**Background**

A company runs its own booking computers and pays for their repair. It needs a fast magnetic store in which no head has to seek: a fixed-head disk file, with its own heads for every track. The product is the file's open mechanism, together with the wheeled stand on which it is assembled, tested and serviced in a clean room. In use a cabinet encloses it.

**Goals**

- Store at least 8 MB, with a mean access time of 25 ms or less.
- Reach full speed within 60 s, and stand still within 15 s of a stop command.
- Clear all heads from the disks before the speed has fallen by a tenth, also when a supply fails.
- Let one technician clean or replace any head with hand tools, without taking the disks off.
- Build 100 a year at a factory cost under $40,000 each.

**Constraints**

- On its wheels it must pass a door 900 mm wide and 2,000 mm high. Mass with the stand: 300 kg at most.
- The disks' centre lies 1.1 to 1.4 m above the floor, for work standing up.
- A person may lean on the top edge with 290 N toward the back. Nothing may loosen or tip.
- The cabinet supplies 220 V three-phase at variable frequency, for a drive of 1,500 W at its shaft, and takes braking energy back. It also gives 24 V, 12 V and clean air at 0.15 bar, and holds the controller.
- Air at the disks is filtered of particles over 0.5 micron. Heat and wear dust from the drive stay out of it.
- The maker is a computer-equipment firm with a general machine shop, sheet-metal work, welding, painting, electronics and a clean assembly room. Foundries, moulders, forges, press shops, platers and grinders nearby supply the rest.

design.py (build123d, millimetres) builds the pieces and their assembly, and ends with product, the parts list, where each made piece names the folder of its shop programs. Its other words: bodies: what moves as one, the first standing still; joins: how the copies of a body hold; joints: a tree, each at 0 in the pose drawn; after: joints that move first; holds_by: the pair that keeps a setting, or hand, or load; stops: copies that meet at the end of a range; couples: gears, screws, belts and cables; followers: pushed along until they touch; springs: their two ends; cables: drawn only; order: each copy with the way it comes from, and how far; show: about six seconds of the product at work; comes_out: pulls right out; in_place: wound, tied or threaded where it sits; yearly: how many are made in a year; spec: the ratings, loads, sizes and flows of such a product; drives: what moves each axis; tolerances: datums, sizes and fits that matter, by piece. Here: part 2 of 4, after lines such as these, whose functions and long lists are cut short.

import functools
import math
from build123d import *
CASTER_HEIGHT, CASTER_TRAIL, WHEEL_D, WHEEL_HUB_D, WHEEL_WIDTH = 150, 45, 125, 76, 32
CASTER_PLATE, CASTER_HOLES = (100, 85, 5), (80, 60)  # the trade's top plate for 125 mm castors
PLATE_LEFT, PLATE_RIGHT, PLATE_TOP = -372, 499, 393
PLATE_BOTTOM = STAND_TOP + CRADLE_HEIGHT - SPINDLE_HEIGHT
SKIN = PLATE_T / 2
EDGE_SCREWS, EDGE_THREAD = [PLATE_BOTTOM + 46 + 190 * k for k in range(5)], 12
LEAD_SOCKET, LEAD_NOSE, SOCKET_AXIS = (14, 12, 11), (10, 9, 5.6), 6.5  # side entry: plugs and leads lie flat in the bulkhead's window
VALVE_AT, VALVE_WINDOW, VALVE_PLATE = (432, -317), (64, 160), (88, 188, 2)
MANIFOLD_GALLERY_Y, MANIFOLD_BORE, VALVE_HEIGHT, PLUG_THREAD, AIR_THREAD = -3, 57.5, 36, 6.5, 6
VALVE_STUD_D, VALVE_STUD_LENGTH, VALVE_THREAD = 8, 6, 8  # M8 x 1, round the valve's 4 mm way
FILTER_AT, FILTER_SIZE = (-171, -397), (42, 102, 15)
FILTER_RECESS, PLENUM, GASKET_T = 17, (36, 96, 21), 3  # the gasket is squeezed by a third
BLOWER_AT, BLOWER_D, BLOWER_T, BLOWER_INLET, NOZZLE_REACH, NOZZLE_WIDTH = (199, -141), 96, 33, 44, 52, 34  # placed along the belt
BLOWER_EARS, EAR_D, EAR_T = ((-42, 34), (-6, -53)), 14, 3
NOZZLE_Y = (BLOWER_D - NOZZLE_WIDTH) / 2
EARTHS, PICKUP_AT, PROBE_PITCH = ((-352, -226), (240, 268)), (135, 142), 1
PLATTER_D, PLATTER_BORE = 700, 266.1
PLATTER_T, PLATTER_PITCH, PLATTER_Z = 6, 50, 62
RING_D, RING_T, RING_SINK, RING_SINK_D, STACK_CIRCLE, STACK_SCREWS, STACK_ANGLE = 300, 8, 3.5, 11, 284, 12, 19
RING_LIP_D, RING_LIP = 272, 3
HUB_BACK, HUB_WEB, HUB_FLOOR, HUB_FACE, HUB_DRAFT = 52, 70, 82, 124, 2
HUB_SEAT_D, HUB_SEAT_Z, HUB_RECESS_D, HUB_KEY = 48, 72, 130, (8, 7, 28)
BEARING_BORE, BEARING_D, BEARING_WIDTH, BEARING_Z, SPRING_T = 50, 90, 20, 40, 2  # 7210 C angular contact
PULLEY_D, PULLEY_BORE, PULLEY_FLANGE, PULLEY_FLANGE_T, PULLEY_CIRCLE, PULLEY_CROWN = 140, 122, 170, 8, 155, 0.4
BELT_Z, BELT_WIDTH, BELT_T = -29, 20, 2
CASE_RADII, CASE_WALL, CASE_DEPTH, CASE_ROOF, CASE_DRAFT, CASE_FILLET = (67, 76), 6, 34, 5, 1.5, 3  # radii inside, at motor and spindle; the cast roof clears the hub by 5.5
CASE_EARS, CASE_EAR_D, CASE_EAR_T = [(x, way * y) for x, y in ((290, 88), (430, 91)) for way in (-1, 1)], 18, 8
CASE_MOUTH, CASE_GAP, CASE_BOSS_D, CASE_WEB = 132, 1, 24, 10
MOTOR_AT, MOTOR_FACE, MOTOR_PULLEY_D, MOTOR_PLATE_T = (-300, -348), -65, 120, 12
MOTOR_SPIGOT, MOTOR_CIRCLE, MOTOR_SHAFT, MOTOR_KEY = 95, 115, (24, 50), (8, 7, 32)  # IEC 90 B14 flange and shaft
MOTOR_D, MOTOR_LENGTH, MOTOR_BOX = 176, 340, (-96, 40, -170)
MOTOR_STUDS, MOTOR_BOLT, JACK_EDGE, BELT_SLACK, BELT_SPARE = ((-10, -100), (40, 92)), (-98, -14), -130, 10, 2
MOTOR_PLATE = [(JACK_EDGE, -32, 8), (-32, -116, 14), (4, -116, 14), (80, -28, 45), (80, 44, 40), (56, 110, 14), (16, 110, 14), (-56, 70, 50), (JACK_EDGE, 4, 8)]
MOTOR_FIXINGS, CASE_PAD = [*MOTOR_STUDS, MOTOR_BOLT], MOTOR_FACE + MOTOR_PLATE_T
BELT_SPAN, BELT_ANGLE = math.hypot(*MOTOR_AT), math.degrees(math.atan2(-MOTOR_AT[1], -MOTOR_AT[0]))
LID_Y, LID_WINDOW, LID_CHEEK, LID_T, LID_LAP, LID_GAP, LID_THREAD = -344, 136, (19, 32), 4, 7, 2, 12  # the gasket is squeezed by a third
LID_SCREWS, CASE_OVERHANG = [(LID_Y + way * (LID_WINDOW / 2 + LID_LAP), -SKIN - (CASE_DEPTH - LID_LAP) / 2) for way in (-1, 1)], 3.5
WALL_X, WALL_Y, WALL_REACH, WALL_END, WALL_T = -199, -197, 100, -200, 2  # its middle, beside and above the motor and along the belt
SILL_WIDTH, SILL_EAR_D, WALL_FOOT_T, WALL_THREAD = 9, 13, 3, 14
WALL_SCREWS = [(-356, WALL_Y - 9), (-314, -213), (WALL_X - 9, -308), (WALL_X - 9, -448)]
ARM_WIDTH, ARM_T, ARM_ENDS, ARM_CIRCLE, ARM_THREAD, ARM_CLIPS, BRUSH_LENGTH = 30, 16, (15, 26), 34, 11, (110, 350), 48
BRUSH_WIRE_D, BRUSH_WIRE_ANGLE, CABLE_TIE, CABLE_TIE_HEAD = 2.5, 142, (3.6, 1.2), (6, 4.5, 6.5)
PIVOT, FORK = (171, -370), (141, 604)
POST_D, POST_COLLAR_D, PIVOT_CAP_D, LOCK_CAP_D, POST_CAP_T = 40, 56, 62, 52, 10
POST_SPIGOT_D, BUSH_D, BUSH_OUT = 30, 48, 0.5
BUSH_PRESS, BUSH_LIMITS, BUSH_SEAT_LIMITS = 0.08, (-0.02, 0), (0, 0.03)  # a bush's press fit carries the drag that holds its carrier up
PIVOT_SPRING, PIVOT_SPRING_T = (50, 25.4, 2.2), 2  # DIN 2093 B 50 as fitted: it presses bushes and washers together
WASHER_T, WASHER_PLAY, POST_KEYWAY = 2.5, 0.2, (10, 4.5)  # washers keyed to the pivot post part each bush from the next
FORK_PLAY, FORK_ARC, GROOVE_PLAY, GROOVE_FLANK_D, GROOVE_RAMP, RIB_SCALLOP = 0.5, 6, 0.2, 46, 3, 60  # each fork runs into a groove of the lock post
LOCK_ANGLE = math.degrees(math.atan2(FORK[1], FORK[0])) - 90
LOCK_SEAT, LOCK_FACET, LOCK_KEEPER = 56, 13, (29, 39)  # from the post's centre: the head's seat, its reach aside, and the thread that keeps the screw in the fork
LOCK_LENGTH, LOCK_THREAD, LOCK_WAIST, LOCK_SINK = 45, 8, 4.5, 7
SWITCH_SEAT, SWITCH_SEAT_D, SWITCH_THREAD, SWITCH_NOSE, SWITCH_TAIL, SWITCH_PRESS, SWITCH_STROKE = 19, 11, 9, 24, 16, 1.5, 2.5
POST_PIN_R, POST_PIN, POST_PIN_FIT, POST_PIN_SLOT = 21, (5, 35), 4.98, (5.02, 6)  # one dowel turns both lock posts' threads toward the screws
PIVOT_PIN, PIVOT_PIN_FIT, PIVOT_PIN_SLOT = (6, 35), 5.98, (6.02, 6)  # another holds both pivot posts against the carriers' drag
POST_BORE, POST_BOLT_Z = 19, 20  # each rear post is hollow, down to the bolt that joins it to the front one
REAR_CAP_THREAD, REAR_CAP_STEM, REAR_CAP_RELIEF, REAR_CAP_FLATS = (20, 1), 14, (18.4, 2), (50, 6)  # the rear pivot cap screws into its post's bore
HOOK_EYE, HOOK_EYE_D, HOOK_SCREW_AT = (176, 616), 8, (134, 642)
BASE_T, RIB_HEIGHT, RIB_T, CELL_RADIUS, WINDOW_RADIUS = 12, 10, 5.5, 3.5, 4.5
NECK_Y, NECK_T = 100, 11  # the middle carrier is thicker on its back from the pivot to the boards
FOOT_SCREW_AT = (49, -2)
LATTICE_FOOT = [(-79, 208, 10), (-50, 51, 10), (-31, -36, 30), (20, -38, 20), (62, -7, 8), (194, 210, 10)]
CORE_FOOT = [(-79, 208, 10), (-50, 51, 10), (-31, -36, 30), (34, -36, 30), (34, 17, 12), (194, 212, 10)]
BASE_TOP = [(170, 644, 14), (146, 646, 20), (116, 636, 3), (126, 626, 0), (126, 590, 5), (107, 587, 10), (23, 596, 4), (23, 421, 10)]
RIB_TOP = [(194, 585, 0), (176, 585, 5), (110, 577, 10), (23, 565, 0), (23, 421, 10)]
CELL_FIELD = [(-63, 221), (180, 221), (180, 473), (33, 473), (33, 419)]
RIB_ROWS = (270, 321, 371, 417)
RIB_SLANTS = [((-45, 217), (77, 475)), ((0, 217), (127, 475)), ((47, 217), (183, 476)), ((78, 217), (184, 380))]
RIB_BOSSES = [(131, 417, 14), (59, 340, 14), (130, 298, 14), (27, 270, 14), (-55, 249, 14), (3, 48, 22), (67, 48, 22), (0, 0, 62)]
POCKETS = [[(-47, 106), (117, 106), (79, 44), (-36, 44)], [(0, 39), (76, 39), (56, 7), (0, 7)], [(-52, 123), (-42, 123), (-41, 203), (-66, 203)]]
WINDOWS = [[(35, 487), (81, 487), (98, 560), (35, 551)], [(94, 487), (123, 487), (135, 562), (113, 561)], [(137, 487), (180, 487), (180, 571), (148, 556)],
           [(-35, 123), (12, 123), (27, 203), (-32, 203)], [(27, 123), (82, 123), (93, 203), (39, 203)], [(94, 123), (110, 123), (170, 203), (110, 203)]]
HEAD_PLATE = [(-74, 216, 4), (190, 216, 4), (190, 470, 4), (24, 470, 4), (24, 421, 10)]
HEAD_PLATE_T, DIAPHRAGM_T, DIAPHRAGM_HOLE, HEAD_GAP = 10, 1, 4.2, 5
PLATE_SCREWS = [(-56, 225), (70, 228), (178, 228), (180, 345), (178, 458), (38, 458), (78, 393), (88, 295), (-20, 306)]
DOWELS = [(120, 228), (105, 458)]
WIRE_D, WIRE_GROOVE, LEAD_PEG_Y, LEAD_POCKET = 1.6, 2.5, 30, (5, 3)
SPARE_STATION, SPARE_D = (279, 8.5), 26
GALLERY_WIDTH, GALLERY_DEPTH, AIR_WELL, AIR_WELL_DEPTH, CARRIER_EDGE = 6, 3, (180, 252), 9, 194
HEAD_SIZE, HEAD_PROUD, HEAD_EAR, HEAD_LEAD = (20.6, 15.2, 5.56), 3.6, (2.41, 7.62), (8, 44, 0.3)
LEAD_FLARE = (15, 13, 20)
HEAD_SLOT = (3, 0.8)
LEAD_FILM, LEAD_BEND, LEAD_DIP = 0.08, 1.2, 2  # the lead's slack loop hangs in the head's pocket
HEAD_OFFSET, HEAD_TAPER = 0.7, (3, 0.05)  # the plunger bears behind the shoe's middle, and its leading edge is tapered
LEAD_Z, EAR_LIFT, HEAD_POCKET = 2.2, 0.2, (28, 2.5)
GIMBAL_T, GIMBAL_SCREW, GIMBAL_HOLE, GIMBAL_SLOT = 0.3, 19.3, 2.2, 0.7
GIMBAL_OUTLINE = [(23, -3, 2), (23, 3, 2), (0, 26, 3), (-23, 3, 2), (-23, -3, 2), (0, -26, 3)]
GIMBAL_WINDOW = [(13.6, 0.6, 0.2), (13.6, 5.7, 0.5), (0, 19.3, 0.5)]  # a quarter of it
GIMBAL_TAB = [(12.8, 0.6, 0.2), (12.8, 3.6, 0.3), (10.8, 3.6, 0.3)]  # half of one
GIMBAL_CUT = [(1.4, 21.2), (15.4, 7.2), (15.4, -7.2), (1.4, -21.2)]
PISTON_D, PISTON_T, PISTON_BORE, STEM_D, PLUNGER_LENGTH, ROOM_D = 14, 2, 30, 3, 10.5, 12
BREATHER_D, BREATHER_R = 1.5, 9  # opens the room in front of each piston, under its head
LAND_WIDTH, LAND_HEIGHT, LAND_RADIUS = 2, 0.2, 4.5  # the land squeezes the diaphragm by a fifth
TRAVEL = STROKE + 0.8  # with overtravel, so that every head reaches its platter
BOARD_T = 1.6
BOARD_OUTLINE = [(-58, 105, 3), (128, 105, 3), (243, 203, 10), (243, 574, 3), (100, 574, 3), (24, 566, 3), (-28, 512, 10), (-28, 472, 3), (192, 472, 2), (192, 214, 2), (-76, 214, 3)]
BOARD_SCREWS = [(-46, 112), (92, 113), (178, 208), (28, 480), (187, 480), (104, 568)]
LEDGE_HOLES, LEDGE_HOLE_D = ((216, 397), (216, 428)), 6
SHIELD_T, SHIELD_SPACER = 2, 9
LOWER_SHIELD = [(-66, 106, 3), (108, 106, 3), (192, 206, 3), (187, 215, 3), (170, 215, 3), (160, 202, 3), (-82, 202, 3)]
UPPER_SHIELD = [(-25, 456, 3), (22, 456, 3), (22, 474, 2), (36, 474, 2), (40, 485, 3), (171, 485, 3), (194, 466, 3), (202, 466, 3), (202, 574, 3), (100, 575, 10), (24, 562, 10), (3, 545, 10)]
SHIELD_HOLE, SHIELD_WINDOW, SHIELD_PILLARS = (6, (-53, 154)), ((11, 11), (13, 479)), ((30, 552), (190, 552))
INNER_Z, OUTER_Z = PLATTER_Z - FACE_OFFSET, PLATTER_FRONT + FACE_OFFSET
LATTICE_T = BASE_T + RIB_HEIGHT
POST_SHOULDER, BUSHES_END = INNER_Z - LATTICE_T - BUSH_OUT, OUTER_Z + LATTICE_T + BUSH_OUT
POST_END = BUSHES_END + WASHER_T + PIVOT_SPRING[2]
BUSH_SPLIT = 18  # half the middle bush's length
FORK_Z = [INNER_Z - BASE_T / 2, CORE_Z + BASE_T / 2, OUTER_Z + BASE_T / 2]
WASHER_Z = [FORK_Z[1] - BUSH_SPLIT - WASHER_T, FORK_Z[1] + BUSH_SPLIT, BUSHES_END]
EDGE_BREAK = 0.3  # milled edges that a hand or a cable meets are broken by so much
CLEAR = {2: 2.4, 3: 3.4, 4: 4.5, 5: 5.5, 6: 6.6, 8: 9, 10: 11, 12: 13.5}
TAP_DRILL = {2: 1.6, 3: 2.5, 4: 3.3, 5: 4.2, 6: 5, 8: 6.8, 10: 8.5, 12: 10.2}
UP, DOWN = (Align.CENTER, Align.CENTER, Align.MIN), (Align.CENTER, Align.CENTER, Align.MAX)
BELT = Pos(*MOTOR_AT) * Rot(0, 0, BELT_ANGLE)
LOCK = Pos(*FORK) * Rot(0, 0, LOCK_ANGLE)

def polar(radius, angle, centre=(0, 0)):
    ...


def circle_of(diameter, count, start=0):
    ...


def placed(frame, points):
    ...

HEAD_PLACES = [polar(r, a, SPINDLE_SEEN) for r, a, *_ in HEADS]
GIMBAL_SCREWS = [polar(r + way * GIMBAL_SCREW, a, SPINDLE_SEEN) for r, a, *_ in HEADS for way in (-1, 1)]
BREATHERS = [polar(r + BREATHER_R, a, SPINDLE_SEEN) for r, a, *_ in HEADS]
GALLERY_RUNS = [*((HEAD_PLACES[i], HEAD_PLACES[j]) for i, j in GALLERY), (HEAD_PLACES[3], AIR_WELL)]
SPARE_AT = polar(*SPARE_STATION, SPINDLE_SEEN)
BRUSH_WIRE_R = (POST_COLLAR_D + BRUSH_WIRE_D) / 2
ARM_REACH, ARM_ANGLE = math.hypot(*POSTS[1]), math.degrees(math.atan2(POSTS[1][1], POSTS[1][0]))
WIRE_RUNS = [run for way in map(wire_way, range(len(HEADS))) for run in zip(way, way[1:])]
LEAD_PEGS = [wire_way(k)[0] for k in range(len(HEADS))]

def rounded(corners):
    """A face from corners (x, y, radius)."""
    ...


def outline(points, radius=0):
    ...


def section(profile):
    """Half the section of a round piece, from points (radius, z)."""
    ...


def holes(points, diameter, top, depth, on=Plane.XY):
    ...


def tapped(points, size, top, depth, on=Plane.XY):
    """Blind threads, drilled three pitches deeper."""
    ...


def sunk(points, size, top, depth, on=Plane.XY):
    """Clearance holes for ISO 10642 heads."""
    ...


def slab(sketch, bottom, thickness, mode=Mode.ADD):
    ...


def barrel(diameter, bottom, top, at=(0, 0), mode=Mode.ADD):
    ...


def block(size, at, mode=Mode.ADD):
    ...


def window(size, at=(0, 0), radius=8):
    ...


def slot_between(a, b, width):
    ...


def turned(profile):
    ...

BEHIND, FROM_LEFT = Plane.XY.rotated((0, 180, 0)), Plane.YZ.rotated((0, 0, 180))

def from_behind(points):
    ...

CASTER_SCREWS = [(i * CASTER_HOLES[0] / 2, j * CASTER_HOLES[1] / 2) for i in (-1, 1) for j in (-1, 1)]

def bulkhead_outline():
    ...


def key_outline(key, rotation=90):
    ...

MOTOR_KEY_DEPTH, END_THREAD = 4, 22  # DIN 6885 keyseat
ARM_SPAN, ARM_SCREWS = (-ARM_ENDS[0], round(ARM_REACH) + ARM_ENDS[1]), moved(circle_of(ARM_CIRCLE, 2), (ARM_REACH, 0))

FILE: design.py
def make_brush_arm():
    """Reaches from the end of the rear lock post to the spindle's axis, which is its zero. A sleeve centres the brush in the cup while the arm's screws are tightened."""
    with BuildPart() as part:
        block((ARM_SPAN[1] - ARM_SPAN[0], ARM_WIDTH, ARM_T), (sum(ARM_SPAN) / 2, 0, 0))
        holes([(0, 0)], 12, ARM_T, ARM_T)  # M12 x 1, for the brush
        holes(ARM_SCREWS, CLEAR[6], ARM_T, ARM_T)
    return part.part


def stack_ring(diameter, thickness):
    with BuildPart() as part:
        barrel(diameter, 0, thickness)
        holes([(0, 0)], PLATTER_BORE, thickness, thickness)
        holes(circle_of(STACK_CIRCLE, STACK_SCREWS), CLEAR[6], thickness, thickness)
    return part.part


def make_platter():
    """Ground flat on both faces and plated: 25 microns of polished non-magnetic nickel under a recording film of nickel-cobalt."""
    with BuildPart() as part:
        add(stack_ring(PLATTER_D, PLATTER_T))
        chamfer(part.edges().filter_by(GeomType.CIRCLE).sort_by(SortBy.RADIUS)[-4:], EDGE_BREAK)
    return part.part


def make_spacer_ring():
    return stack_ring(RING_D, PLATTER_PITCH - PLATTER_T)


def make_clamp_ring():
    with BuildPart() as part:
        add(stack_ring(RING_D, RING_T))
        add(Pos(0, 0, RING_T) * ring(RING_LIP_D, PLATTER_BORE, RING_LIP))
        holes(circle_of(STACK_CIRCLE, STACK_SCREWS), RING_SINK_D, RING_T, RING_SINK)
    return part.part


PULLEY_END, PULLEY_SEAT = -BELT_Z - BELT_WIDTH / 2 - 3, HUB_WEB - PULLEY_FLANGE_T
# The crown keeps the belt in the middle.
PULLEY_FACE = [(PULLEY_D / 2 - PULLEY_CROWN * low, z - BELT_Z) for low, z in ((1, -12), (0, -4), (0, 4), (1, 12))] + [(PULLEY_D / 2, 16 - BELT_Z)]
PULLEY_OUTSIDE = [(PULLEY_D / 2 - PULLEY_CROWN - 1, PULLEY_END), *PULLEY_FACE, (PULLEY_D / 2, PULLEY_SEAT), (PULLEY_FLANGE / 2 - 0.5, PULLEY_SEAT), (PULLEY_FLANGE / 2, PULLEY_SEAT + 0.5), (PULLEY_FLANGE / 2, HUB_WEB),
                  (HUB_RECESS_D / 2 - 0.06, HUB_WEB), (HUB_RECESS_D / 2 - 0.06, HUB_WEB + 1.3), (HUB_RECESS_D / 2 - 0.56, HUB_WEB + 1.8)]
PULLEY_INSIDE = [(PULLEY_BORE / 2, HUB_WEB + 1.8), (PULLEY_BORE / 2, PULLEY_END)]


def make_spindle_pulley():
    with BuildPart() as part:
        revolve(section(PULLEY_OUTSIDE + PULLEY_INSIDE), Axis.Z)
        holes(circle_of(PULLEY_CIRCLE, 6), CLEAR[6], HUB_WEB, PULLEY_FLANGE_T)
    return part.part


SHEAVE_FACE, SHEAVE_HUB_D, SHEAVE_HUB_Z, SHEAVE_SCREW_Z = BELT_WIDTH / 2 + 3, 50, -32, -18.5
SHEAVE_BORE, SHEAVE_KEYWAY = MOTOR_SHAFT[0] + 0.02, MOTOR_SHAFT[0] / 2 + 3.3
# Crowned and without lips, so that the belt rubs on nothing.
SHEAVE_CROWN = [(MOTOR_PULLEY_D / 2 - PULLEY_CROWN - 1, SHEAVE_FACE), *((MOTOR_PULLEY_D / 2 - PULLEY_CROWN * low, z) for low, z in ((1, SHEAVE_FACE - 1), (0, 4), (0, -4), (1, -SHEAVE_FACE)))]


def make_motor_pulley():
    with BuildPart() as part:
        revolve(section([(0, SHEAVE_FACE), *SHEAVE_CROWN, (0, -SHEAVE_FACE)]), Axis.Z)
        barrel(SHEAVE_HUB_D, SHEAVE_HUB_Z, 0)
        barrel(SHEAVE_BORE, SHEAVE_HUB_Z, SHEAVE_FACE, mode=Mode.SUBTRACT)
        block((SHEAVE_KEYWAY, MOTOR_KEY[0], SHEAVE_FACE - SHEAVE_HUB_Z), (SHEAVE_KEYWAY / 2, 0, SHEAVE_HUB_Z), Mode.SUBTRACT)
        holes([(0, SHEAVE_SCREW_Z)], 6, SHEAVE_HUB_D / 2, SHEAVE_HUB_D / 2, Plane.YZ)
    return part.part


JACK_THREAD, MOTOR_HOLES = MOTOR_BOLT[0] - BELT_SLACK - JACK_EDGE, circle_of(MOTOR_CIRCLE, 4, 45 - BELT_ANGLE)


def motor_plate_outline():
    with BuildSketch() as sketch:
        add(rounded(MOTOR_PLATE))
        Circle(MOTOR_SPIGOT / 2 + 0.25, mode=Mode.SUBTRACT)
        for x, y in MOTOR_FIXINGS:
            add(slot_between((x - BELT_SLACK, y), (x + BELT_SPARE, y), CLEAR[10]), mode=Mode.SUBTRACT)
    return sketch.sketch


def make_motor_plate():
    with BuildPart() as part:
        extrude(motor_plate_outline(), MOTOR_PLATE_T)
        holes(MOTOR_HOLES, CLEAR[8], MOTOR_PLATE_T, MOTOR_PLATE_T)
        holes([(MOTOR_BOLT[1], MOTOR_PLATE_T / 2)], 6, JACK_EDGE + JACK_THREAD, JACK_THREAD, Plane.YZ)
    return part.part


def belt_loop(at_motor, at_spindle, span=BELT_SPAN):
    """Two radii and their tangents, with the motor at zero and the spindle along x."""
    turn, far = math.degrees(math.acos((at_motor - at_spindle) / span)), (span, 0)
    with BuildSketch() as sketch:
        with BuildLine():
            ThreePointArc(polar(at_motor, turn), (-at_motor, 0), polar(at_motor, -turn))
            ThreePointArc(polar(at_spindle, turn, far), polar(at_spindle, 0, far), polar(at_spindle, -turn, far))
            for way in (-1, 1):
                Line(polar(at_motor, way * turn), polar(at_spindle, way * turn, far))
        make_face()
    return sketch.sketch if sketch.face().normal_at().Z > 0 else Sketch([-sketch.face()])


def drafted(sketch, depth, edge=0):
    """A cast form that stands on the back of the bulkhead."""
    with BuildPart() as part:
        extrude(Plane.XY.offset(-SKIN) * sketch, -depth, taper=CASE_DRAFT)
        if edge:
            fillet(part.faces().sort_by(Axis.Z)[0].edges(), edge)
    return part.part


def case_window(grow=0, beyond=CASE_OVERHANG, inward=MOTOR_AT[0] - PLATE_LEFT):
    """The way from the lid to the motor's pulley, seen from the motor with x along the belt."""
    half = LID_WINDOW / 2 + grow
    return outline(placed(BELT.inverse(), [(PLATE_LEFT + x, LID_Y + y) for x, y in ((-beyond, -half), (inward, -half), (inward, half), (-beyond, half))]))


def blended(*sketches):
    """One face with its inside corners rounded."""
    with BuildSketch() as sketch:
        for each in sketches:
            add(each)
        offset(amount=CASE_FILLET)
        offset(amount=-CASE_FILLET)
    return sketch.sketch


def case_floor():
    return blended(belt_loop(*CASE_RADII), case_window(beyond=4 * CASE_OVERHANG))


def case_room():
    return drafted(case_floor(), CASE_DEPTH - CASE_ROOF, CASE_FILLET)


def wall_corners(aside=0, beyond=0):
    """The wall's way from the left edge to the bottom one, so far aside toward the platters."""
    cos, sin = polar(1, BELT_ANGLE)
    x, y, reach = WALL_X + aside, WALL_Y + aside, WALL_REACH + aside - BELT_SPAN
    return [(PLATE_LEFT - beyond, y), ((reach - y * sin) / cos, y), (x, (reach - x * cos) / sin), (x, PLATE_BOTTOM - beyond)]


def wall_band(width, beyond=0):
    """A band along the wall, bent round a radius of the sheet's thickness."""
    inner, outer = ([(*p, radius * (k in (1, 2))) for k, p in enumerate(wall_corners(way * width / 2, beyond))] for way, radius in ((-1, WALL_T), (1, WALL_T + width)))
    return rounded(inner + outer[::-1])


def sill_outline(beyond=0):
    with BuildSketch() as ears:
        with Locations(*WALL_SCREWS):
            Circle(SILL_EAR_D / 2)
    return blended(wall_band(SILL_WIDTH, beyond), ears.sketch)


def make_wall_foot():
    with BuildPart() as part:
        extrude(sill_outline(), WALL_FOOT_T)
        holes(WALL_SCREWS, CLEAR[4], WALL_FOOT_T, WALL_FOOT_T)
    return part.part


WALL_HEIGHT = CASE_PAD - WALL_FOOT_T - WALL_END


def make_motor_wall():
    with BuildPart() as part:
        extrude(wall_band(WALL_T), WALL_HEIGHT)
    return part.part


def lid_outline():
    """Its x is the mechanism's y, and its y the mechanism's z."""
    with BuildSketch() as sketch:
        add(window((LID_WINDOW + 4 * LID_LAP, CASE_DEPTH + LID_LAP), (LID_Y, LID_SCREWS[0][1]), 4))
        with Locations(*LID_SCREWS):
            Circle(CLEAR[4] / 2, mode=Mode.SUBTRACT)
    return sketch.sketch


def make_belt_lid():
    with BuildPart() as part:
        extrude(lid_outline(), LID_T)
    return part.part


def make_lid_gasket():
    with BuildPart() as part:
        extrude(lid_outline(), GASKET_T)
    return part.part


def case_mouths(grow=0):
    """Openings for the motor's pulley over its whole travel, and for the spindle's with a narrow gap."""
    with BuildSketch() as collar:
        with Locations((BELT_SPAN, 0)):
            Circle(PULLEY_D / 2 + CASE_GAP + grow)
    return [slot_between((0, 0), (BELT_SLACK, 0), CASE_MOUTH + 2 * grow), collar.sketch]


@functools.cache
def case_casting():
    """The belt case before it is machined: a trough with a side window, a pad with three bosses for the motor plate, a sill for the wall, a collar round the spindle's pulley, and four ears."""
    with BuildSketch() as pad:
        add(case_mouths(CASE_RADII[0] + CASE_WALL + 0.5 - CASE_MOUTH / 2)[0])
        with Locations(*MOTOR_FIXINGS):
            Circle(CASE_BOSS_D / 2)
        for place in MOTOR_FIXINGS:
            add(slot_between((0, 0), place, CASE_WEB))
    with BuildPart() as part:
        add(drafted(belt_loop(*(r + CASE_WALL for r in CASE_RADII)), CASE_DEPTH, CASE_FILLET + 2))
        for sketch in (blended(pad.sketch), case_mouths(CASE_RADII[1] + CASE_WALL + 0.5 - PULLEY_D / 2 - CASE_GAP)[1]):
            add(drafted(sketch, -CASE_PAD - SKIN))
        fillet(part.faces().filter_by(Plane.XY).sort_by_distance((BELT_SPAN / 2, 0, CASE_PAD))[0].edges().filter_by(GeomType.CIRCLE), CASE_FILLET)
        add(drafted(blended(case_window(CASE_WALL), case_window(LID_CHEEK[0], inward=LID_CHEEK[1])), -CASE_PAD - SKIN))
        add(drafted(BELT.inverse() * sill_outline(CASE_OVERHANG), -CASE_PAD - SKIN))
        fillet([part.edges().sort_by_distance((WALL_REACH + way * SILL_WIDTH / 2, 0, -SKIN - CASE_DEPTH))[0] for way in (-1, 1)], CASE_FILLET)
        for a, b in zip(CASE_EARS[::2], CASE_EARS[1::2]):
            add(drafted(slot_between(a, b, CASE_EAR_D), CASE_EAR_T))
        add(case_room(), mode=Mode.SUBTRACT)
    return part.part


SILL_THREADS = placed(BELT.inverse(), WALL_SCREWS)


def make_belt_case():
    """Shuts the belt and both pulleys off from the platters and from fingers, and carries the motor."""
    with BuildPart() as part:
        add(case_casting())
        slab(BELT.inverse() * bulkhead_outline(), CASE_PAD, -SKIN - CASE_PAD, Mode.INTERSECT)
        tapped(from_behind(LID_SCREWS), 4, -PLATE_LEFT, LID_THREAD, BELT.inverse() * FROM_LEFT.location)
        tapped(from_behind(SILL_THREADS), 4, -CASE_PAD, WALL_THREAD, BEHIND)
        for mouth in case_mouths():
            slab(mouth, CASE_PAD, -SKIN - CASE_PAD, Mode.SUBTRACT)
        holes(MOTOR_FIXINGS, CLEAR[10], -SKIN, -SKIN - CASE_PAD)
        holes(CASE_EARS, CLEAR[5], -SKIN, CASE_EAR_T)
    return part.part


# ---------------------------------------------------------------- posts and carriers
POST_ROOT, POST_NOSE_D, POST_JOURNAL, REAR_POST_TAP = 2, 25, BUSHES_END + WASHER_T - 0.3, REAR_CAP_STEM + 3
POST_R, POST_KEYWAY_START = POST_D / 2 - 0.025, WASHER_Z[0] - POST_KEYWAY[0] / 2
POST_FOOT = [(POST_SPIGOT_D / 2 - 0.52, POST_ROOT), (POST_SPIGOT_D / 2 - 0.02, POST_ROOT + 0.5), (POST_SPIGOT_D / 2 - 0.02, SKIN), (POST_COLLAR_D / 2, SKIN)]
POST_OUTSIDE = [(POST_COLLAR_D / 2, POST_SHOULDER), (POST_R, POST_SHOULDER), (POST_R, POST_JOURNAL - 0.5), (POST_R - 0.5, POST_JOURNAL),
                (POST_NOSE_D / 2, POST_JOURNAL), (POST_NOSE_D / 2, POST_END - 0.5), (POST_NOSE_D / 2 - 0.5, POST_END)]
# The ramps meet a fork that comes up to 3 mm askew, and the flanks hold it within 0.1 mm.
GROOVE_HALF = (BASE_T + GROOVE_PLAY) / 2
GROOVE_SIDE = [(POST_R, GROOVE_HALF), (GROOVE_FLANK_D / 2, GROOVE_HALF), (POST_COLLAR_D / 2, GROOVE_HALF + GROOVE_RAMP)]
LOCK_POST_OUTSIDE = [*((r, z + way * side) for z in FORK_Z for way in (-1, 1) for r, side in GROOVE_SIDE[::way]), (POST_COLLAR_D / 2, POST_END - 2), (LOCK_CAP_D / 2, POST_END)]


def plain_post(outside):
    return turned([(0, POST_ROOT), *POST_FOOT, *outside, (0, POST_END)])


def post_threads():
    tapped([(0, 0)], 12, POST_END, END_THREAD + 2)
    tapped([(0, 0)], 12, -POST_ROOT, END_THREAD + 2, BEHIND)


def post_bolt_way():
    barrel(CLEAR[12], POST_ROOT, POST_END, mode=Mode.SUBTRACT)
    barrel(POST_BORE, POST_BOLT_Z, POST_END, mode=Mode.SUBTRACT)


def post_pin_slot(width):
    return slot_between((POST_PIN_R - DOWEL_FLOAT / 2, 0), (POST_PIN_R + DOWEL_FLOAT / 2, 0), width)


def pivot_post():
    """The pivot, with a slot for its dowel and a keyway for the friction washers."""
    width, depth = POST_KEYWAY
    with BuildPart() as part:
        add(plain_post(POST_OUTSIDE))
        slab(post_pin_slot(PIVOT_PIN_SLOT[0]), SKIN, PIVOT_PIN_SLOT[1], Mode.SUBTRACT)
        extrude(Plane.YZ.offset(POST_D / 2 - depth) * slot_between((0, POST_KEYWAY_START), (0, POST_END), width), depth, mode=Mode.SUBTRACT)
    return part.part


def make_post():
    with BuildPart() as part:
        add(pivot_post())
        post_threads()
    return part.part


def make_rear_post():
    with BuildPart() as part:
        add(pivot_post())
        post_bolt_way()
        holes([(0, 0)], REAR_CAP_THREAD[0], POST_END, REAR_POST_TAP)
    return part.part


SWITCH_BORE, SWITCH_TAP = (8 - PROBE_PITCH, SWITCH_NOSE + 1), SWITCH_THREAD + 3
ARM_THREADS = circle_of(ARM_CIRCLE, 2, LOCK_ANGLE - ARM_ANGLE)


def grooved_post():
    """Each groove has a cross hole: M6 toward +x for the lock screw, M8 x 1 toward -x for its switch."""
    places = [(0, z) for z in FORK_Z]
    with BuildPart() as part:
        add(plain_post(LOCK_POST_OUTSIDE))
        slab(post_pin_slot(POST_PIN_SLOT[0]), SKIN, POST_PIN_SLOT[1], Mode.SUBTRACT)
        holes(places, 6, POST_D / 2, POST_D / 2, Plane.YZ)
        with Locations(Plane.YZ.offset(POST_R)), Locations(*places):
            Cone(0, LOCK_SINK / 2, LOCK_SINK / 2, align=DOWN, mode=Mode.SUBTRACT)
        holes(places, SWITCH_SEAT_D, POST_D / 2, POST_D / 2 - SWITCH_SEAT, FROM_LEFT)
        holes(places, SWITCH_BORE[0], SWITCH_SEAT, SWITCH_BORE[1], FROM_LEFT)
        holes(places, 8, SWITCH_SEAT, SWITCH_TAP, FROM_LEFT)
    return part.part


def make_lock_post():
    with BuildPart() as part:
        add(grooved_post())
        post_threads()
    return part.part


def make_rear_lock_post():
    with BuildPart() as part:
        add(grooved_post())
        post_bolt_way()
        tapped(ARM_THREADS, 6, POST_END, ARM_THREAD)
    return part.part


def washer_outline():
    width, depth = POST_KEYWAY
    with BuildSketch() as sketch:
        Circle(POST_COLLAR_D / 2)
        Circle((POST_D + WASHER_PLAY) / 2, mode=Mode.SUBTRACT)
        with Locations((POST_D / 2, 0)):
            Rectangle(2 * (depth - WASHER_PLAY), width - WASHER_PLAY)
    return sketch.sketch


def make_friction_washer():
    with BuildPart() as part:
        extrude(washer_outline(), WASHER_T)
    return part.part


def cap_outside(diameter):
    return [(diameter / 2, 0), (diameter / 2, POST_CAP_T - 2), (diameter / 2 - 2, POST_CAP_T)]


def post_cap(diameter):
    with BuildPart() as part:
        revolve(section([(0, 0), *cap_outside(diameter), (0, POST_CAP_T)]), Axis.Z)
        sunk([(0, 0)], 12, POST_CAP_T, POST_CAP_T)
    return part.part


def make_pivot_cap():
    return post_cap(PIVOT_CAP_D)


REAR_CAP_SHANK = [(REAR_CAP_THREAD[0] / 2 - 1, -REAR_CAP_STEM), (REAR_CAP_THREAD[0] / 2, 1 - REAR_CAP_STEM), (REAR_CAP_THREAD[0] / 2, 0)]


def make_rear_pivot_cap():
    """A spanner draws it down on the post's end."""
    across, depth = REAR_CAP_FLATS
    with BuildPart() as part:
        revolve(section([(0, -REAR_CAP_STEM), *REAR_CAP_SHANK, *cap_outside(PIVOT_CAP_D), (0, POST_CAP_T)]), Axis.Z)
        add(Pos(0, 0, -REAR_CAP_RELIEF[1]) * ring(POST_NOSE_D, *REAR_CAP_RELIEF), mode=Mode.SUBTRACT)
        for way in (-1, 1):
            block((PIVOT_CAP_D, PIVOT_CAP_D, depth), (0, way * (across + PIVOT_CAP_D) / 2, POST_CAP_T - depth), Mode.SUBTRACT)
    return part.part


def make_lock_cap():
    return post_cap(LOCK_CAP_D)


def bush_profile(collar, shank):
    """Outside and inside of a bush whose collar lies below z = 0. The shank is 0.03 to 0.08 tight in its carrier, which closes the bore by up to 0.04."""
    r, bore = (BUSH_D + BUSH_PRESS) / 2, POST_D / 2 + 0.02
    return [(POST_COLLAR_D / 2, -collar), (POST_COLLAR_D / 2, 0), (r, 0), (r, shank - 1.5), (r - 0.5, shank)], [(bore + 0.5, shank), (bore, shank - 0.5), (bore, 0.5 - collar), (bore + 0.5, -collar)]


LATTICE_BUSH = bush_profile(WASHER_Z[0] - INNER_Z, LATTICE_T + BUSH_OUT)
CORE_BUSH = bush_profile(BUSH_SPLIT - BASE_T / 2, BUSH_SPLIT + BASE_T / 2)


def make_lattice_bush():
    return turned(sum(LATTICE_BUSH, []))


def make_core_bush():
    return turned(sum(CORE_BUSH, []))


def post_sweep(width, back=0):
    """The room that the lock post passes through as a carrier opens, begun so far along its way."""
    radius = math.hypot(*FORK)
    with BuildSketch() as sketch:
        SlotArc(CenterArc((0, 0), radius, LOCK_ANGLE + 90 + math.degrees(back / radius), FORK_ARC, mode=Mode.PRIVATE), width)
    return sketch.sketch


@functools.cache
def base_outline(lattice):
    """The fork has play across its slot, and stops on the post with the slot's end. Behind that, a facet stands square to the lock screw."""
    (x, y), end = placed(LOCK, [(LOCK_SEAT, 0), (LOCK_SEAT, LOCK_FACET)])
    facet = [(CARRIER_EDGE, y + (x - CARRIER_EDGE) / math.tan(math.radians(LOCK_ANGLE)), 0), (*end, 10)]
    with BuildSketch() as sketch:
        add(rounded((LATTICE_FOOT if lattice else CORE_FOOT) + facet + BASE_TOP))
        add(post_sweep(POST_D + 2 * FORK_PLAY, FORK_PLAY), mode=Mode.SUBTRACT)
    return sketch.sketch


@functools.cache
def rib_outline():
    with BuildSketch() as sketch:
        add(rounded(LATTICE_FOOT + RIB_TOP))
        add(post_sweep(RIB_SCALLOP), mode=Mode.SUBTRACT)
    return sketch.sketch

@functools.cache
def lattice_cells():
    """The pockets between the ribs, with the corners that a cutter leaves."""
    with BuildSketch() as field:
        for corners in (CELL_FIELD, *POCKETS):
            add(outline(corners))
        with Locations(*((0, y) for y in RIB_ROWS)):
            Rectangle(400, RIB_T, mode=Mode.SUBTRACT)
        for a, b in RIB_SLANTS:
            add(slot_between(a, b, RIB_T), mode=Mode.SUBTRACT)
        for x, y, d in RIB_BOSSES:
            with Locations((x, y)):
                Circle(d / 2, mode=Mode.SUBTRACT)
    with BuildSketch() as cells:
        for face in field.faces():
            if face.area > 200:
                with BuildSketch():
                    add(face)
                    offset(amount=-CELL_RADIUS)
                    offset(amount=CELL_RADIUS)
    return cells.sketch


@functools.cache
def carrier_windows(lattice):
    with BuildSketch() as sketch:
        for corners in WINDOWS if lattice else [*WINDOWS[:3], WINDOWS[4]]:  # the middle carrier has one lower window
            add(outline(corners, WINDOW_RADIUS))
    return sketch.sketch


@functools.cache
def gallery(room=ROOM_D, width=GALLERY_WIDTH):
    """The air's way from the inlet to the room behind each piston."""
    with BuildSketch() as sketch:
        with Locations(*HEAD_PLACES):
            Circle(room / 2)
        for a, b in GALLERY_RUNS:
            add(slot_between(a, b, width))
    return sketch.sketch


@functools.cache
def sealing_land():
    """Runs unbroken round the gallery and the bores, inside all screw holes."""
    with BuildSketch() as sketch:
        add(gallery(PISTON_BORE + 2 * LAND_WIDTH, GALLERY_WIDTH + 2 * LAND_WIDTH))
        offset(amount=LAND_RADIUS)
        offset(amount=-LAND_RADIUS)
    return sketch.sketch


LOCK_WAY = Vector(*polar(1, LOCK_ANGLE), 0)
HOOK = Plane((*HOOK_SCREW_AT, 0), z_dir=Vector(0, 0, 1).cross(Vector(BASE_TOP[1][:2]) - Vector(BASE_TOP[2][:2])))
DOWEL_FIT, DOWEL_DEPTH, DOWEL_PILOT, FACE_THREAD = 3.98, 6.5, 3.8, 7


def edge_holes():
    """The lock screw's way, the hook's eye and screw, and the air fitting's thread, all from the middle of a carrier's base."""
    along_screw, (inner, outer) = Plane((*FORK, 0), z_dir=LOCK_WAY), LOCK_KEEPER
    for diameter, start, end in ((CLEAR[6], 0, inner), (6, inner, outer), (CLEAR[6], outer, LOCK_SEAT)):
        holes([(0, 0)], diameter, end, end - start, along_screw)
    holes([HOOK_EYE], HOOK_EYE_D, BASE_T / 2, BASE_T)
    tapped([(0, 0)], 3, 0, FACE_THREAD, HOOK)
    holes([(AIR_WELL[1], 0)], TAP_DRILL[5], CARRIER_EDGE, CARRIER_EDGE - AIR_WELL[0], Plane.YZ)
    holes([(AIR_WELL[1], 0)], 5, CARRIER_EDGE, AIR_THREAD, Plane.YZ)


@functools.cache
def make_lattice():
    """Ribs toward the front, heads toward the back."""
    half = BASE_T / 2
    with BuildPart() as part:
        slab(base_outline(True), -half, BASE_T)
        slab(rib_outline(), half, RIB_HEIGHT)
        slab(lattice_cells(), half, RIB_HEIGHT, Mode.SUBTRACT)
        slab(carrier_windows(True), -half, LATTICE_T, Mode.SUBTRACT)
        barrel(BUSH_D, -half, LATTICE_T, mode=Mode.SUBTRACT)
        slab(gallery(), -half, GALLERY_DEPTH, Mode.SUBTRACT)
        barrel(GALLERY_WIDTH - 1, -half, AIR_WELL_DEPTH - half, AIR_WELL, Mode.SUBTRACT)
        tapped(from_behind(PLATE_SCREWS + BOARD_SCREWS), 3, half, FACE_THREAD, BEHIND)
        holes(from_behind(DOWELS), DOWEL_FIT, half, DOWEL_DEPTH, BEHIND)
        tapped([FOOT_SCREW_AT], 5, half + RIB_HEIGHT, EDGE_THREAD)
        edge_holes()
    return part.part


def make_opposite_lattice():
    with BuildPart() as part:
        add(mirror(make_lattice(), Plane.XY, mode=Mode.PRIVATE))
    return part.part


def make_core():
    """The middle carrier: heads on both faces share one gallery."""
    half = BASE_T / 2
    with BuildPart() as part:
        slab(base_outline(False), -half, BASE_T)
        with BuildSketch(Plane.XY.offset(-half)):
            add(base_outline(False))
            split(bisect_by=Plane.ZX.offset(NECK_Y), keep=Keep.BOTTOM)
        extrude(amount=NECK_T, dir=(0, 0, -1))
        slab(carrier_windows(False), -half, BASE_T, Mode.SUBTRACT)
        slab(gallery(), -half, BASE_T, Mode.SUBTRACT)
        holes([(0, 0)], BUSH_D, half, BASE_T + NECK_T)
        holes([SPARE_AT], SPARE_D, half, BASE_T)
        holes(PLATE_SCREWS + BOARD_SCREWS, 3, half, BASE_T)
        holes(DOWELS, DOWEL_FIT, half, BASE_T)
        edge_holes()
    return part.part


STEM_BORE, DOWEL_SLIP, DOWEL_FLOAT, GIMBAL_THREAD = STEM_D, 4.02, 2, 4.6


def dowel_slot():
    """The first dowel places the head plate; the second only turns it, in a slot that points at the first."""
    (x0, y0), (x1, y1) = DOWELS
    return slot_between(*(polar(way * DOWEL_FLOAT / 2, math.degrees(math.atan2(y1 - y0, x1 - x0)), DOWELS[1]) for way in (-1, 1)), DOWEL_SLIP)


@functools.cache
def wire_grooves():
    with BuildSketch() as sketch:
        for a, b in WIRE_RUNS:
            add(slot_between(a, b, WIRE_GROOVE))
    return sketch.sketch


@functools.cache
def make_head_plate():
    """A sealing land and piston bores in its back, guides and breathers through it, and in its face a pocket for each head and a groove for its cable."""
    t = HEAD_PLATE_T
    with BuildPart() as part:
        extrude(rounded(HEAD_PLATE), t)
        slab(sealing_land(), -LAND_HEIGHT, LAND_HEIGHT)
        holes(HEAD_PLACES, HEAD_POCKET[0], t, HEAD_POCKET[1])
        holes(HEAD_PLACES, STEM_BORE, t, t)
        holes(BREATHERS, BREATHER_D, t, t)
        holes(HEAD_PLACES, PISTON_BORE, PISTON_T + TRAVEL, PISTON_T + TRAVEL + LAND_HEIGHT)
        holes([SPARE_AT], SPARE_D, t, t)
        holes(PLATE_SCREWS, CLEAR[3], t, t)
        holes(DOWELS[:1], DOWEL_SLIP, t, t)
        slab(dowel_slot(), 0, t, Mode.SUBTRACT)
        slab(wire_grooves(), t - WIRE_GROOVE, WIRE_GROOVE, Mode.SUBTRACT)
        holes(LEAD_PEGS, LEAD_POCKET[0], t, LEAD_POCKET[1])
        tapped(GIMBAL_SCREWS, 2, t, GIMBAL_THREAD)
    return part.part


def make_opposite_head_plate():
    with BuildPart() as part:
        add(mirror(make_head_plate(), Plane.XY, mode=Mode.PRIVATE))
    return part.part


def make_diaphragm():
    """Soft sheet, 40 Shore A, that flexes in the ring between each piston and its bore."""
    with BuildPart() as part:
        extrude(rounded(HEAD_PLATE), DIAPHRAGM_T)
        holes([SPARE_AT], SPARE_D, DIAPHRAGM_T, DIAPHRAGM_T)
        holes(PLATE_SCREWS + DOWELS, DIAPHRAGM_HOLE, DIAPHRAGM_T, DIAPHRAGM_T)
    return part.part


STEM_R, TIP_FLAT = STEM_D / 2 - 0.025, 0.3


def make_plunger():
    with BuildPart() as part:
        barrel(PISTON_D, 0, PISTON_T)
        barrel(2 * STEM_R, 0, PLUNGER_LENGTH)
        fillet(part.edges().sort_by(Axis.Z)[-1], STEM_R - TIP_FLAT)
    return part.part


def gimbal_window():
    right = [*((x, -y, r) for x, y, r in GIMBAL_WINDOW[1::-1] + GIMBAL_TAB), *GIMBAL_TAB[::-1], *GIMBAL_WINDOW]
    return right + [(-x, -y, r) for x, y, r in right]


def make_gimbal():
    """An outer frame, two bridges, an inner frame, and two tabs on necks for the head's ears."""
    with BuildPart() as part:
        with BuildSketch():
            add(rounded(GIMBAL_OUTLINE))
            add(rounded(gimbal_window()), mode=Mode.SUBTRACT)
            for way in (-1, 1):
                cut = [(way * x, y) for x, y in GIMBAL_CUT]
                for a, b in zip(cut, cut[1:]):
                    add(slot_between(a, b, GIMBAL_SLOT), mode=Mode.SUBTRACT)
            with GridLocations(2 * GIMBAL_SCREW, 0, 2, 1):
                Circle(GIMBAL_HOLE / 2, mode=Mode.SUBTRACT)
        extrude(amount=GIMBAL_T)
    return part.part


def board_outline():
    with BuildSketch() as sketch:
        add(rounded(BOARD_OUTLINE))
        with Locations(*LEDGE_HOLES):
            Circle(LEDGE_HOLE_D / 2, mode=Mode.SUBTRACT)
    return sketch.sketch


def make_head_board():
    with BuildPart() as part:
        extrude(board_outline(), BOARD_T)
        holes(BOARD_SCREWS, 3.2, BOARD_T, BOARD_T)
    return part.part


def make_opposite_head_board():
    """The same outline; the sockets for the heads are on its back."""
    return make_head_board()


def make_lower_shield():
    with BuildPart() as part:
        extrude(rounded(LOWER_SHIELD), SHIELD_T)
        holes(BOARD_SCREWS[:3], CLEAR[3], SHIELD_T, SHIELD_T)
        holes([SHIELD_HOLE[1]], SHIELD_HOLE[0], SHIELD_T, SHIELD_T)
    return part.part


def make_upper_shield():
    with BuildPart() as part:
        extrude(rounded(UPPER_SHIELD), SHIELD_T)
        holes([*BOARD_SCREWS[3:], *SHIELD_PILLARS], CLEAR[3], SHIELD_T, SHIELD_T)
        extrude(window(*SHIELD_WINDOW, 1), SHIELD_T, mode=Mode.SUBTRACT)
    return part.part


# ---------------------------------------------------------------- bought parts
LEAD_START = HEAD_SIZE[1] / 2 + HEAD_OFFSET


def shoe(way):
    """A ceramic shoe that the platter passes toward way * y. It has a bleed slot, two ears that lie behind the gimbal's tabs, a socket for the plunger, and contacts at +y."""
    width, length, height = HEAD_SIZE
    back, entry = HEAD_PROUD - height, -length / 2 - HEAD_OFFSET
    side = [(entry, back), (entry + length, back), (entry + length, HEAD_PROUD), (entry + HEAD_TAPER[0], HEAD_PROUD), (entry, HEAD_PROUD - HEAD_TAPER[1])]
    with BuildPart() as part:
        extrude(Plane.YZ * outline([(way * y, z) for y, z in side]), width / 2, both=True)
        block((width, *HEAD_SLOT), (0, -way * HEAD_OFFSET, HEAD_PROUD - HEAD_SLOT[1]), Mode.SUBTRACT)
        block((LEAD_FLARE[0] + 1, LEAD_START, LEAD_Z + HEAD_LEAD[2] - back), (0, LEAD_START / 2, back))
        block((width + 2 * HEAD_EAR[0], HEAD_EAR[1], HEAD_EAR[0]), (0, 0, EAR_LIFT - HEAD_EAR[0]))  # the tabs are sprung by this lift
        barrel(STEM_D + 0.1, -height, PLUNGER_LENGTH - HEAD_PLATE_T, mode=Mode.SUBTRACT)
    return part.part


def make_head():
    return shoe(1)


def make_opposite_head():
    return shoe(-1)


def make_head_lead():
    """A film lead. It leaves the shoe's contacts backward and rolls through a slack loop, so that the stroke puts only 0.003 N and 0.04 N mm on the shoe.
    Its stiffened end has a moulded peg, which is glued into the head plate; there it goes over into a round cable."""
    (width, reach, t), (flare, wide, narrow), stiff = HEAD_LEAD, LEAD_FLARE, LEAD_PEG_Y - LEAD_POCKET[0] / 2
    half = [(flare / 2, 0), (flare / 2, wide), (width / 2, narrow), (width / 2, reach)]
    with BuildPart() as part:
        with BuildSketch(Plane.YZ):
            with BuildLine():
                down = Line((LEAD_START, LEAD_Z), (LEAD_START, LEAD_BEND - LEAD_DIP))
                loop = JernArc(down @ 1, down % 1, LEAD_BEND, 180)
                up = Line(loop @ 1, (LEAD_START + 2 * LEAD_BEND, LEAD_Z - LEAD_BEND))
                knee = JernArc(up @ 1, up % 1, LEAD_BEND, -90)
                Line(knee @ 1, (stiff, LEAD_Z))
                offset(amount=LEAD_FILM, side=Side.LEFT)
            make_face()
        extrude(amount=flare / 2, both=True)
        slab(outline(half + [(-x, y) for x, y in half[::-1]]), -HEAD_POCKET[1], HEAD_POCKET[1] + HEAD_PROUD, Mode.INTERSECT)
        block((width, reach - stiff, t), (0, (stiff + reach) / 2, LEAD_Z))
        barrel(LEAD_POCKET[0] - 0.1, -LEAD_POCKET[1], LEAD_Z, (0, LEAD_PEG_Y))
    return part.part


def make_caster_plate():
    with BuildPart() as part:
        slab(window(CASTER_PLATE), -CASTER_PLATE[2], CASTER_PLATE[2])
        holes(CASTER_SCREWS, CLEAR[8], 0, CASTER_PLATE[2])
        barrel(58, -10, 0)
        barrel(16, -18, 0)
        barrel(26, -19.5, -17.1)
    return part.part


AXLE_DROP, AXLE_D, FORK_GAP = CASTER_HEIGHT - WHEEL_D / 2, 12, 40


def make_caster_fork():
    with BuildPart() as part:
        barrel(62, -17, -10.1)
        cheek = rounded([(-24, -14, 0), (24, -14, 0), (CASTER_TRAIL + 6, -52, 20), (CASTER_TRAIL + 16, -AXLE_DROP - 14, 12), (CASTER_TRAIL - 12, -AXLE_DROP - 14, 12), (-10, -42, 20)])
        for y in (FORK_GAP / 2, -FORK_GAP / 2 - 3):
            extrude(Plane.XZ.offset(y) * cheek, 3)
        with Locations((CASTER_TRAIL, 0, -AXLE_DROP)):
            Cylinder(AXLE_D / 2, FORK_GAP + 16, rotation=(90, 0, 0))
        holes([(0, 0)], 16.1, 0, 20)
    return part.part


def make_locking_fork():
    with BuildPart() as part:
        add(make_caster_fork())
        extrude(Plane.XZ * outline([(24, -14), (80, -14), (80, -17), (24, -17)]), FORK_GAP / 4, both=True)
        extrude(Plane.XZ * outline([(80, -14), (112, -30), (111, -33), (80, -17)]), FORK_GAP / 2, both=True)
    return part.part


def make_caster_wheel():
    r, w, hub = WHEEL_HUB_D / 2, WHEEL_WIDTH / 2, FORK_GAP / 2 - 0.2
    half = [(AXLE_D / 2 + 0.05, hub), (12, hub), (14, w - 6), (r - 6, w - 6), (r - 3, w), (r, w)]
    return turned(half + [(x, -z) for x, z in half[::-1]])


def make_caster_tyre():
    r, w = WHEEL_HUB_D / 2, WHEEL_WIDTH / 2
    with BuildPart() as part:
        revolve(Plane.XZ * rounded([(r, -w, 0), (WHEEL_D / 2, -w, 10), (WHEEL_D / 2, w, 10), (r, w, 0)]), Axis.Z)
    return part.part


def make_motor():
    r = MOTOR_D / 2
    with BuildPart() as part:
        revolve(section([(0, 3), (MOTOR_SPIGOT / 2, 3), (MOTOR_SPIGOT / 2, 0), (70, 0), (70, -20), (r - 12, -30), (r - 12, -225), (r, -225), (r, 20 - MOTOR_LENGTH), (r - 18, -MOTOR_LENGTH), (0, -MOTOR_LENGTH)]), Axis.Z)
        with Locations((0, 0, -130)), PolarLocations(r - 8, 24):
            Box(15, 4, 190)
        x, y, z = MOTOR_BOX
        block((40, 2 * y, 90), (x, 0, z - 45))
        holes([(z, x)], 20, y, INLET_REACH + 2, Plane.ZX)
        holes(circle_of(MOTOR_CIRCLE, 4, 45), 8, 0, 16)
        holes([(0, 0)], MOTOR_SHAFT[0] + 1.1, 3, 203)
    return part.part


MOTOR_KEY_Z = 27


def make_motor_rotor():
    d, length = MOTOR_SHAFT
    with BuildPart() as part:
        barrel(d, 0, length)
        chamfer(part.edges().sort_by(Axis.Z)[-1], 1)
        barrel(d + 1, -199.9, BELT_Z + SHEAVE_HUB_Z - MOTOR_FACE)
        extrude(Plane.YZ.offset(d / 2 - MOTOR_KEY_DEPTH) * Pos(0, MOTOR_KEY_Z) * key_outline(MOTOR_KEY), MOTOR_KEY[1])
    return part.part


def make_belt():
    with BuildPart() as part:
        for grow, mode in ((BELT_T, Mode.ADD), (0, Mode.SUBTRACT)):
            extrude(belt_loop(MOTOR_PULLEY_D / 2 + grow, PULLEY_D / 2 + grow), BELT_WIDTH / 2, both=True, mode=mode)
    return part.part


def race(play):
    return [(35 + play, BEARING_WIDTH), (35 + play, 15 + play), (40 + play, 13 + play), (40 + play, 7 - play), (35 + play, 5 - play), (35 + play, 0)]


def make_bearing_inner():
    return turned([(BEARING_BORE / 2, 0), (BEARING_BORE / 2, BEARING_WIDTH), *race(0)])


def make_bearing_outer():
    return turned([(BEARING_D / 2, 0), (BEARING_D / 2, BEARING_WIDTH), *race(0.04)])


def ring(outside, inside, height):
    with BuildPart() as part:
        barrel(outside, 0, height)
        holes([(0, 0)], inside, height, height)
    return part.part


def make_pivot_spring():
    outside, inside, height = PIVOT_SPRING
    return turned([(inside / 2, height - PIVOT_SPRING_T), (outside / 2 - 1, 0), (outside / 2, 0), (outside / 2, PIVOT_SPRING_T), (inside / 2 + 1, height), (inside / 2, height)])


def make_key():
    with BuildPart() as part:
        extrude(Plane.YZ * key_outline(HUB_KEY), HUB_KEY[1])
    return part.part


def make_blower():
    """It lies on z = 0, draws from above and blows along x."""
    with BuildPart() as part:
        barrel(BLOWER_D, 0, BLOWER_T)
        block((NOZZLE_REACH, NOZZLE_WIDTH, BLOWER_T), (NOZZLE_REACH / 2, NOZZLE_Y, 0))
        for ear in BLOWER_EARS:
            barrel(EAR_D, 0, EAR_T, ear)
        holes(BLOWER_EARS, CLEAR[4], EAR_T, EAR_T)
        holes([(0, 0)], BLOWER_INLET, BLOWER_T, BLOWER_T - 2)
        block((NOZZLE_REACH, NOZZLE_WIDTH - 4, BLOWER_T - 4), (NOZZLE_REACH / 2, NOZZLE_Y, 2), Mode.SUBTRACT)
    return part.part


def make_filter():
    width, height, depth = FILTER_SIZE
    with BuildPart() as part:
        extrude(window((width - 0.4, height - 0.4)), depth)
        with Locations((0, 0, depth)), GridLocations(0, 8, 1, 11):
            Box(width - 8, 4.5, 2 * depth - 4, mode=Mode.SUBTRACT)
    return part.part


def grommet(hole):
    r, t = hole / 2, VALVE_PLATE[2]
    return turned([(r - 2, -2), (r + 2, -2), (r + 2, 0), (r, 0), (r, t), (r + 2, t), (r + 2, t + 2), (r - 2, t + 2)])


def make_valve():
    return turned([(0, -VALVE_STUD_LENGTH), (VALVE_STUD_D / 2, -VALVE_STUD_LENGTH), (VALVE_STUD_D / 2, 0), (9, 0), (9, VALVE_HEIGHT - 8), (2.5, VALVE_HEIGHT - 6), (2.5, VALVE_HEIGHT), (0, VALVE_HEIGHT)])


FITTING_LENGTH = 12


def make_air_fitting():
    with BuildPart() as part:
        barrel(5, -4, 0)
        barrel(4, 0, FITTING_LENGTH)
        with BuildSketch():
            RegularPolygon(3.5, 6, major_radius=False)
        extrude(amount=4)
        holes([(0, 0)], 2, FITTING_LENGTH, FITTING_LENGTH + 4)
    return part.part


def probe(tip, length):
    """An M12 barrel that ends at z = 0."""
    return turned([(0, 0), (tip / 2, 0), (tip / 2, -3), (5, -3), (5, -PROBE_NOSE), (6, -PROBE_NOSE), (6, -length), (0, -length)])


PROBE_LENGTH, PROBE_NOSE, PICKUP_GAP, INLET_REACH = 64, 22, 1.5, 18


SWITCH_PIN_D, SWITCH_COLLAR_Z = 3, SWITCH_NOSE - 6


def make_lock_switch():
    """It seats on z = 0, and its hexagon stands outside the post's groove."""
    with BuildPart() as part:
        barrel(SWITCH_SEAT_D - 1.2, -SWITCH_TAIL, 0)
        hexagon(10, 6, -SWITCH_TAIL)
        barrel(8, 0, SWITCH_THREAD)
        barrel(SWITCH_BORE[0] - 0.5, 0, SWITCH_NOSE)
        barrel(SWITCH_PIN_D + 0.1, SWITCH_COLLAR_Z, SWITCH_NOSE, mode=Mode.SUBTRACT)
        barrel(SWITCH_PIN_D + 1.6, SWITCH_COLLAR_Z - 2 - SWITCH_STROKE, SWITCH_COLLAR_Z, mode=Mode.SUBTRACT)
    return part.part


def make_switch_pin():
    """As its spring holds it out."""
    with BuildPart() as part:
        barrel(SWITCH_PIN_D + 1.5, SWITCH_COLLAR_Z - 2, SWITCH_COLLAR_Z)
        barrel(SWITCH_PIN_D, SWITCH_COLLAR_Z, SWITCH_SEAT + LOCK_SEAT - LOCK_LENGTH + SWITCH_PRESS)
    return part.part


def inlet(d):
    return turned([(0, -INLET_REACH), (d / 2, -INLET_REACH), (d / 2, 0), (d / 2 + 4, 0), (d / 2 + 4, 3), (d / 2 + 1, 3), (d / 2 + 1, 18), (d / 2 - 2, 18), (d / 2 - 2, 6), (0, 6)])


def make_cable_clip():
    with BuildPart() as part:
        block((20, 26, 1), (0, 0, 0))
        block((8, 20, 13), (0, 0, 0))
        block((8, 17, 10.5), (0, 0, 1), Mode.SUBTRACT)
    return part.part


def make_cable_tie():
    """Drawn tight round a lock post and a wire that lies on it toward +x."""
    (width, t), r = CABLE_TIE, POST_COLLAR_D / 2
    with BuildPart() as part:
        block(CABLE_TIE_HEAD, (0, -r - (t + CABLE_TIE_HEAD[1]) / 2, -CABLE_TIE_HEAD[2] / 2))
        for grow, mode in ((t, Mode.ADD), (0, Mode.SUBTRACT)):
            extrude(belt_loop(r + grow, BRUSH_WIRE_D / 2 + grow, BRUSH_WIRE_R), width / 2, both=True, mode=mode)
    return part.part


def header(size):
    with BuildPart() as part:
        block(size, (0, 0, 0))
        chamfer(part.edges().group_by(Axis.Z)[-1], 1)
    return part.part


def make_lead_socket():
    """Open toward -x; a rib in its mouth keys the plug."""
    length, width, height = LEAD_NOSE
    with BuildPart() as part:
        add(header(LEAD_SOCKET))
        block((length + 0.2, width + 0.2, height + 0.2), ((length + 0.2 - LEAD_SOCKET[0]) / 2, 0, SOCKET_AXIS - height / 2 - 0.1), Mode.SUBTRACT)
        block((length, 1, 1), ((length - LEAD_SOCKET[0]) / 2, 0, SOCKET_AXIS + height / 2 - 0.8))
    return part.part


def plug(width, thickness, tail, nose):
    """Its cable comes in at the origin, along x. Hood, body and keyed nose are equally long."""
    length = nose[0]
    with BuildPart() as part:
        hood = outline([(0, -tail / 2), (length, -width / 2), (length, width / 2), (0, tail / 2)])
        extrude(hood, thickness / 2, both=True)
        block((length, width, thickness), (1.5 * length, 0, -thickness / 2))
        block(nose, (2.5 * length, 0, -nose[2] / 2))
        block((length, 1.2, 1), (2.5 * length, 0, nose[2] / 2 - 1), Mode.SUBTRACT)
    return part.part


def make_thumb_screw():
    return turned([(0, -16), (2.5, -16), (2.5, 0), (5, 0), (5, 7.5), (9.5, 7.5), (10, 8), (10, 11), (9.5, 11.5), (0, 11.5)])


SCREW_HEADS = {"ISO4762": {3: (5.5, 3), 4: (7, 4), 5: (8.5, 5), 6: (10, 6), 8: (13, 8), 10: (16, 10), 12: (18, 12)}, "ISO7380": {3: (5.7, 1.65), 4: (7.6, 2.2), 5: (9.5, 2.75), 6: (10.5, 3.3)}, "ISO7045": {2: (4, 1.6)}, "ISO4017": {6: (10, 4), 8: (13, 5.3), 10: (16, 6.4)}}


def hexagon(across, height, bottom=0, mode=Mode.ADD):
    slab(outline(circle_of(across / math.cos(math.pi / 6), 6)), bottom, height, mode)


def screw(name):
    standard, size = name.split()
    d, length = map(int, size[1:].split("x"))
    with BuildPart() as part:
        barrel(d, -length, 0)
        top = 0
        if standard == "ISO10642":
            Cone(d / 2, 1.12 * d, 0.62 * d, align=DOWN)
        elif standard == "ISO4017":
            hexagon(*SCREW_HEADS[standard][d])
        elif standard in SCREW_HEADS:
            across, top = SCREW_HEADS[standard][d]
            crown = 0.1 * d if standard == "ISO4762" else 0.6 * top
            revolve(section([(0, 0), (across / 2, 0), (across / 2, top - crown), (across / 2 - crown, top), (0, top)]), Axis.Z)
        if standard not in ("ISO4017", "ISO7045", "ROD"):
            hexagon(0.6 * d, 0.4 * d, top - 0.4 * d, Mode.SUBTRACT)
    return part.part


def make_lock_screw():
    with BuildPart() as part:
        add(screw(f"ISO4762 M6x{LOCK_LENGTH}"))
        add(Pos(0, 0, LOCK_THREAD - LOCK_LENGTH) * ring(CLEAR[6], LOCK_WAIST, LOCK_LENGTH - LOCK_THREAD), mode=Mode.SUBTRACT)
    return part.part


def pin(d, length):
    r, c = d / 2, d / 10
    return turned([(0, 0), (r - c, 0), (r, c), (r, length - c), (r - c, length), (0, length)])


def nut(d, across, height):
    with BuildPart() as part:
        hexagon(across, height)
        holes([(0, 0)], d, height, height)
    return part.part


STUD_LENGTH, STUD_DEPTH, JACK_LENGTH, MOTOR_WASHER = 80, 15, 40, (20, 10.5, 2)
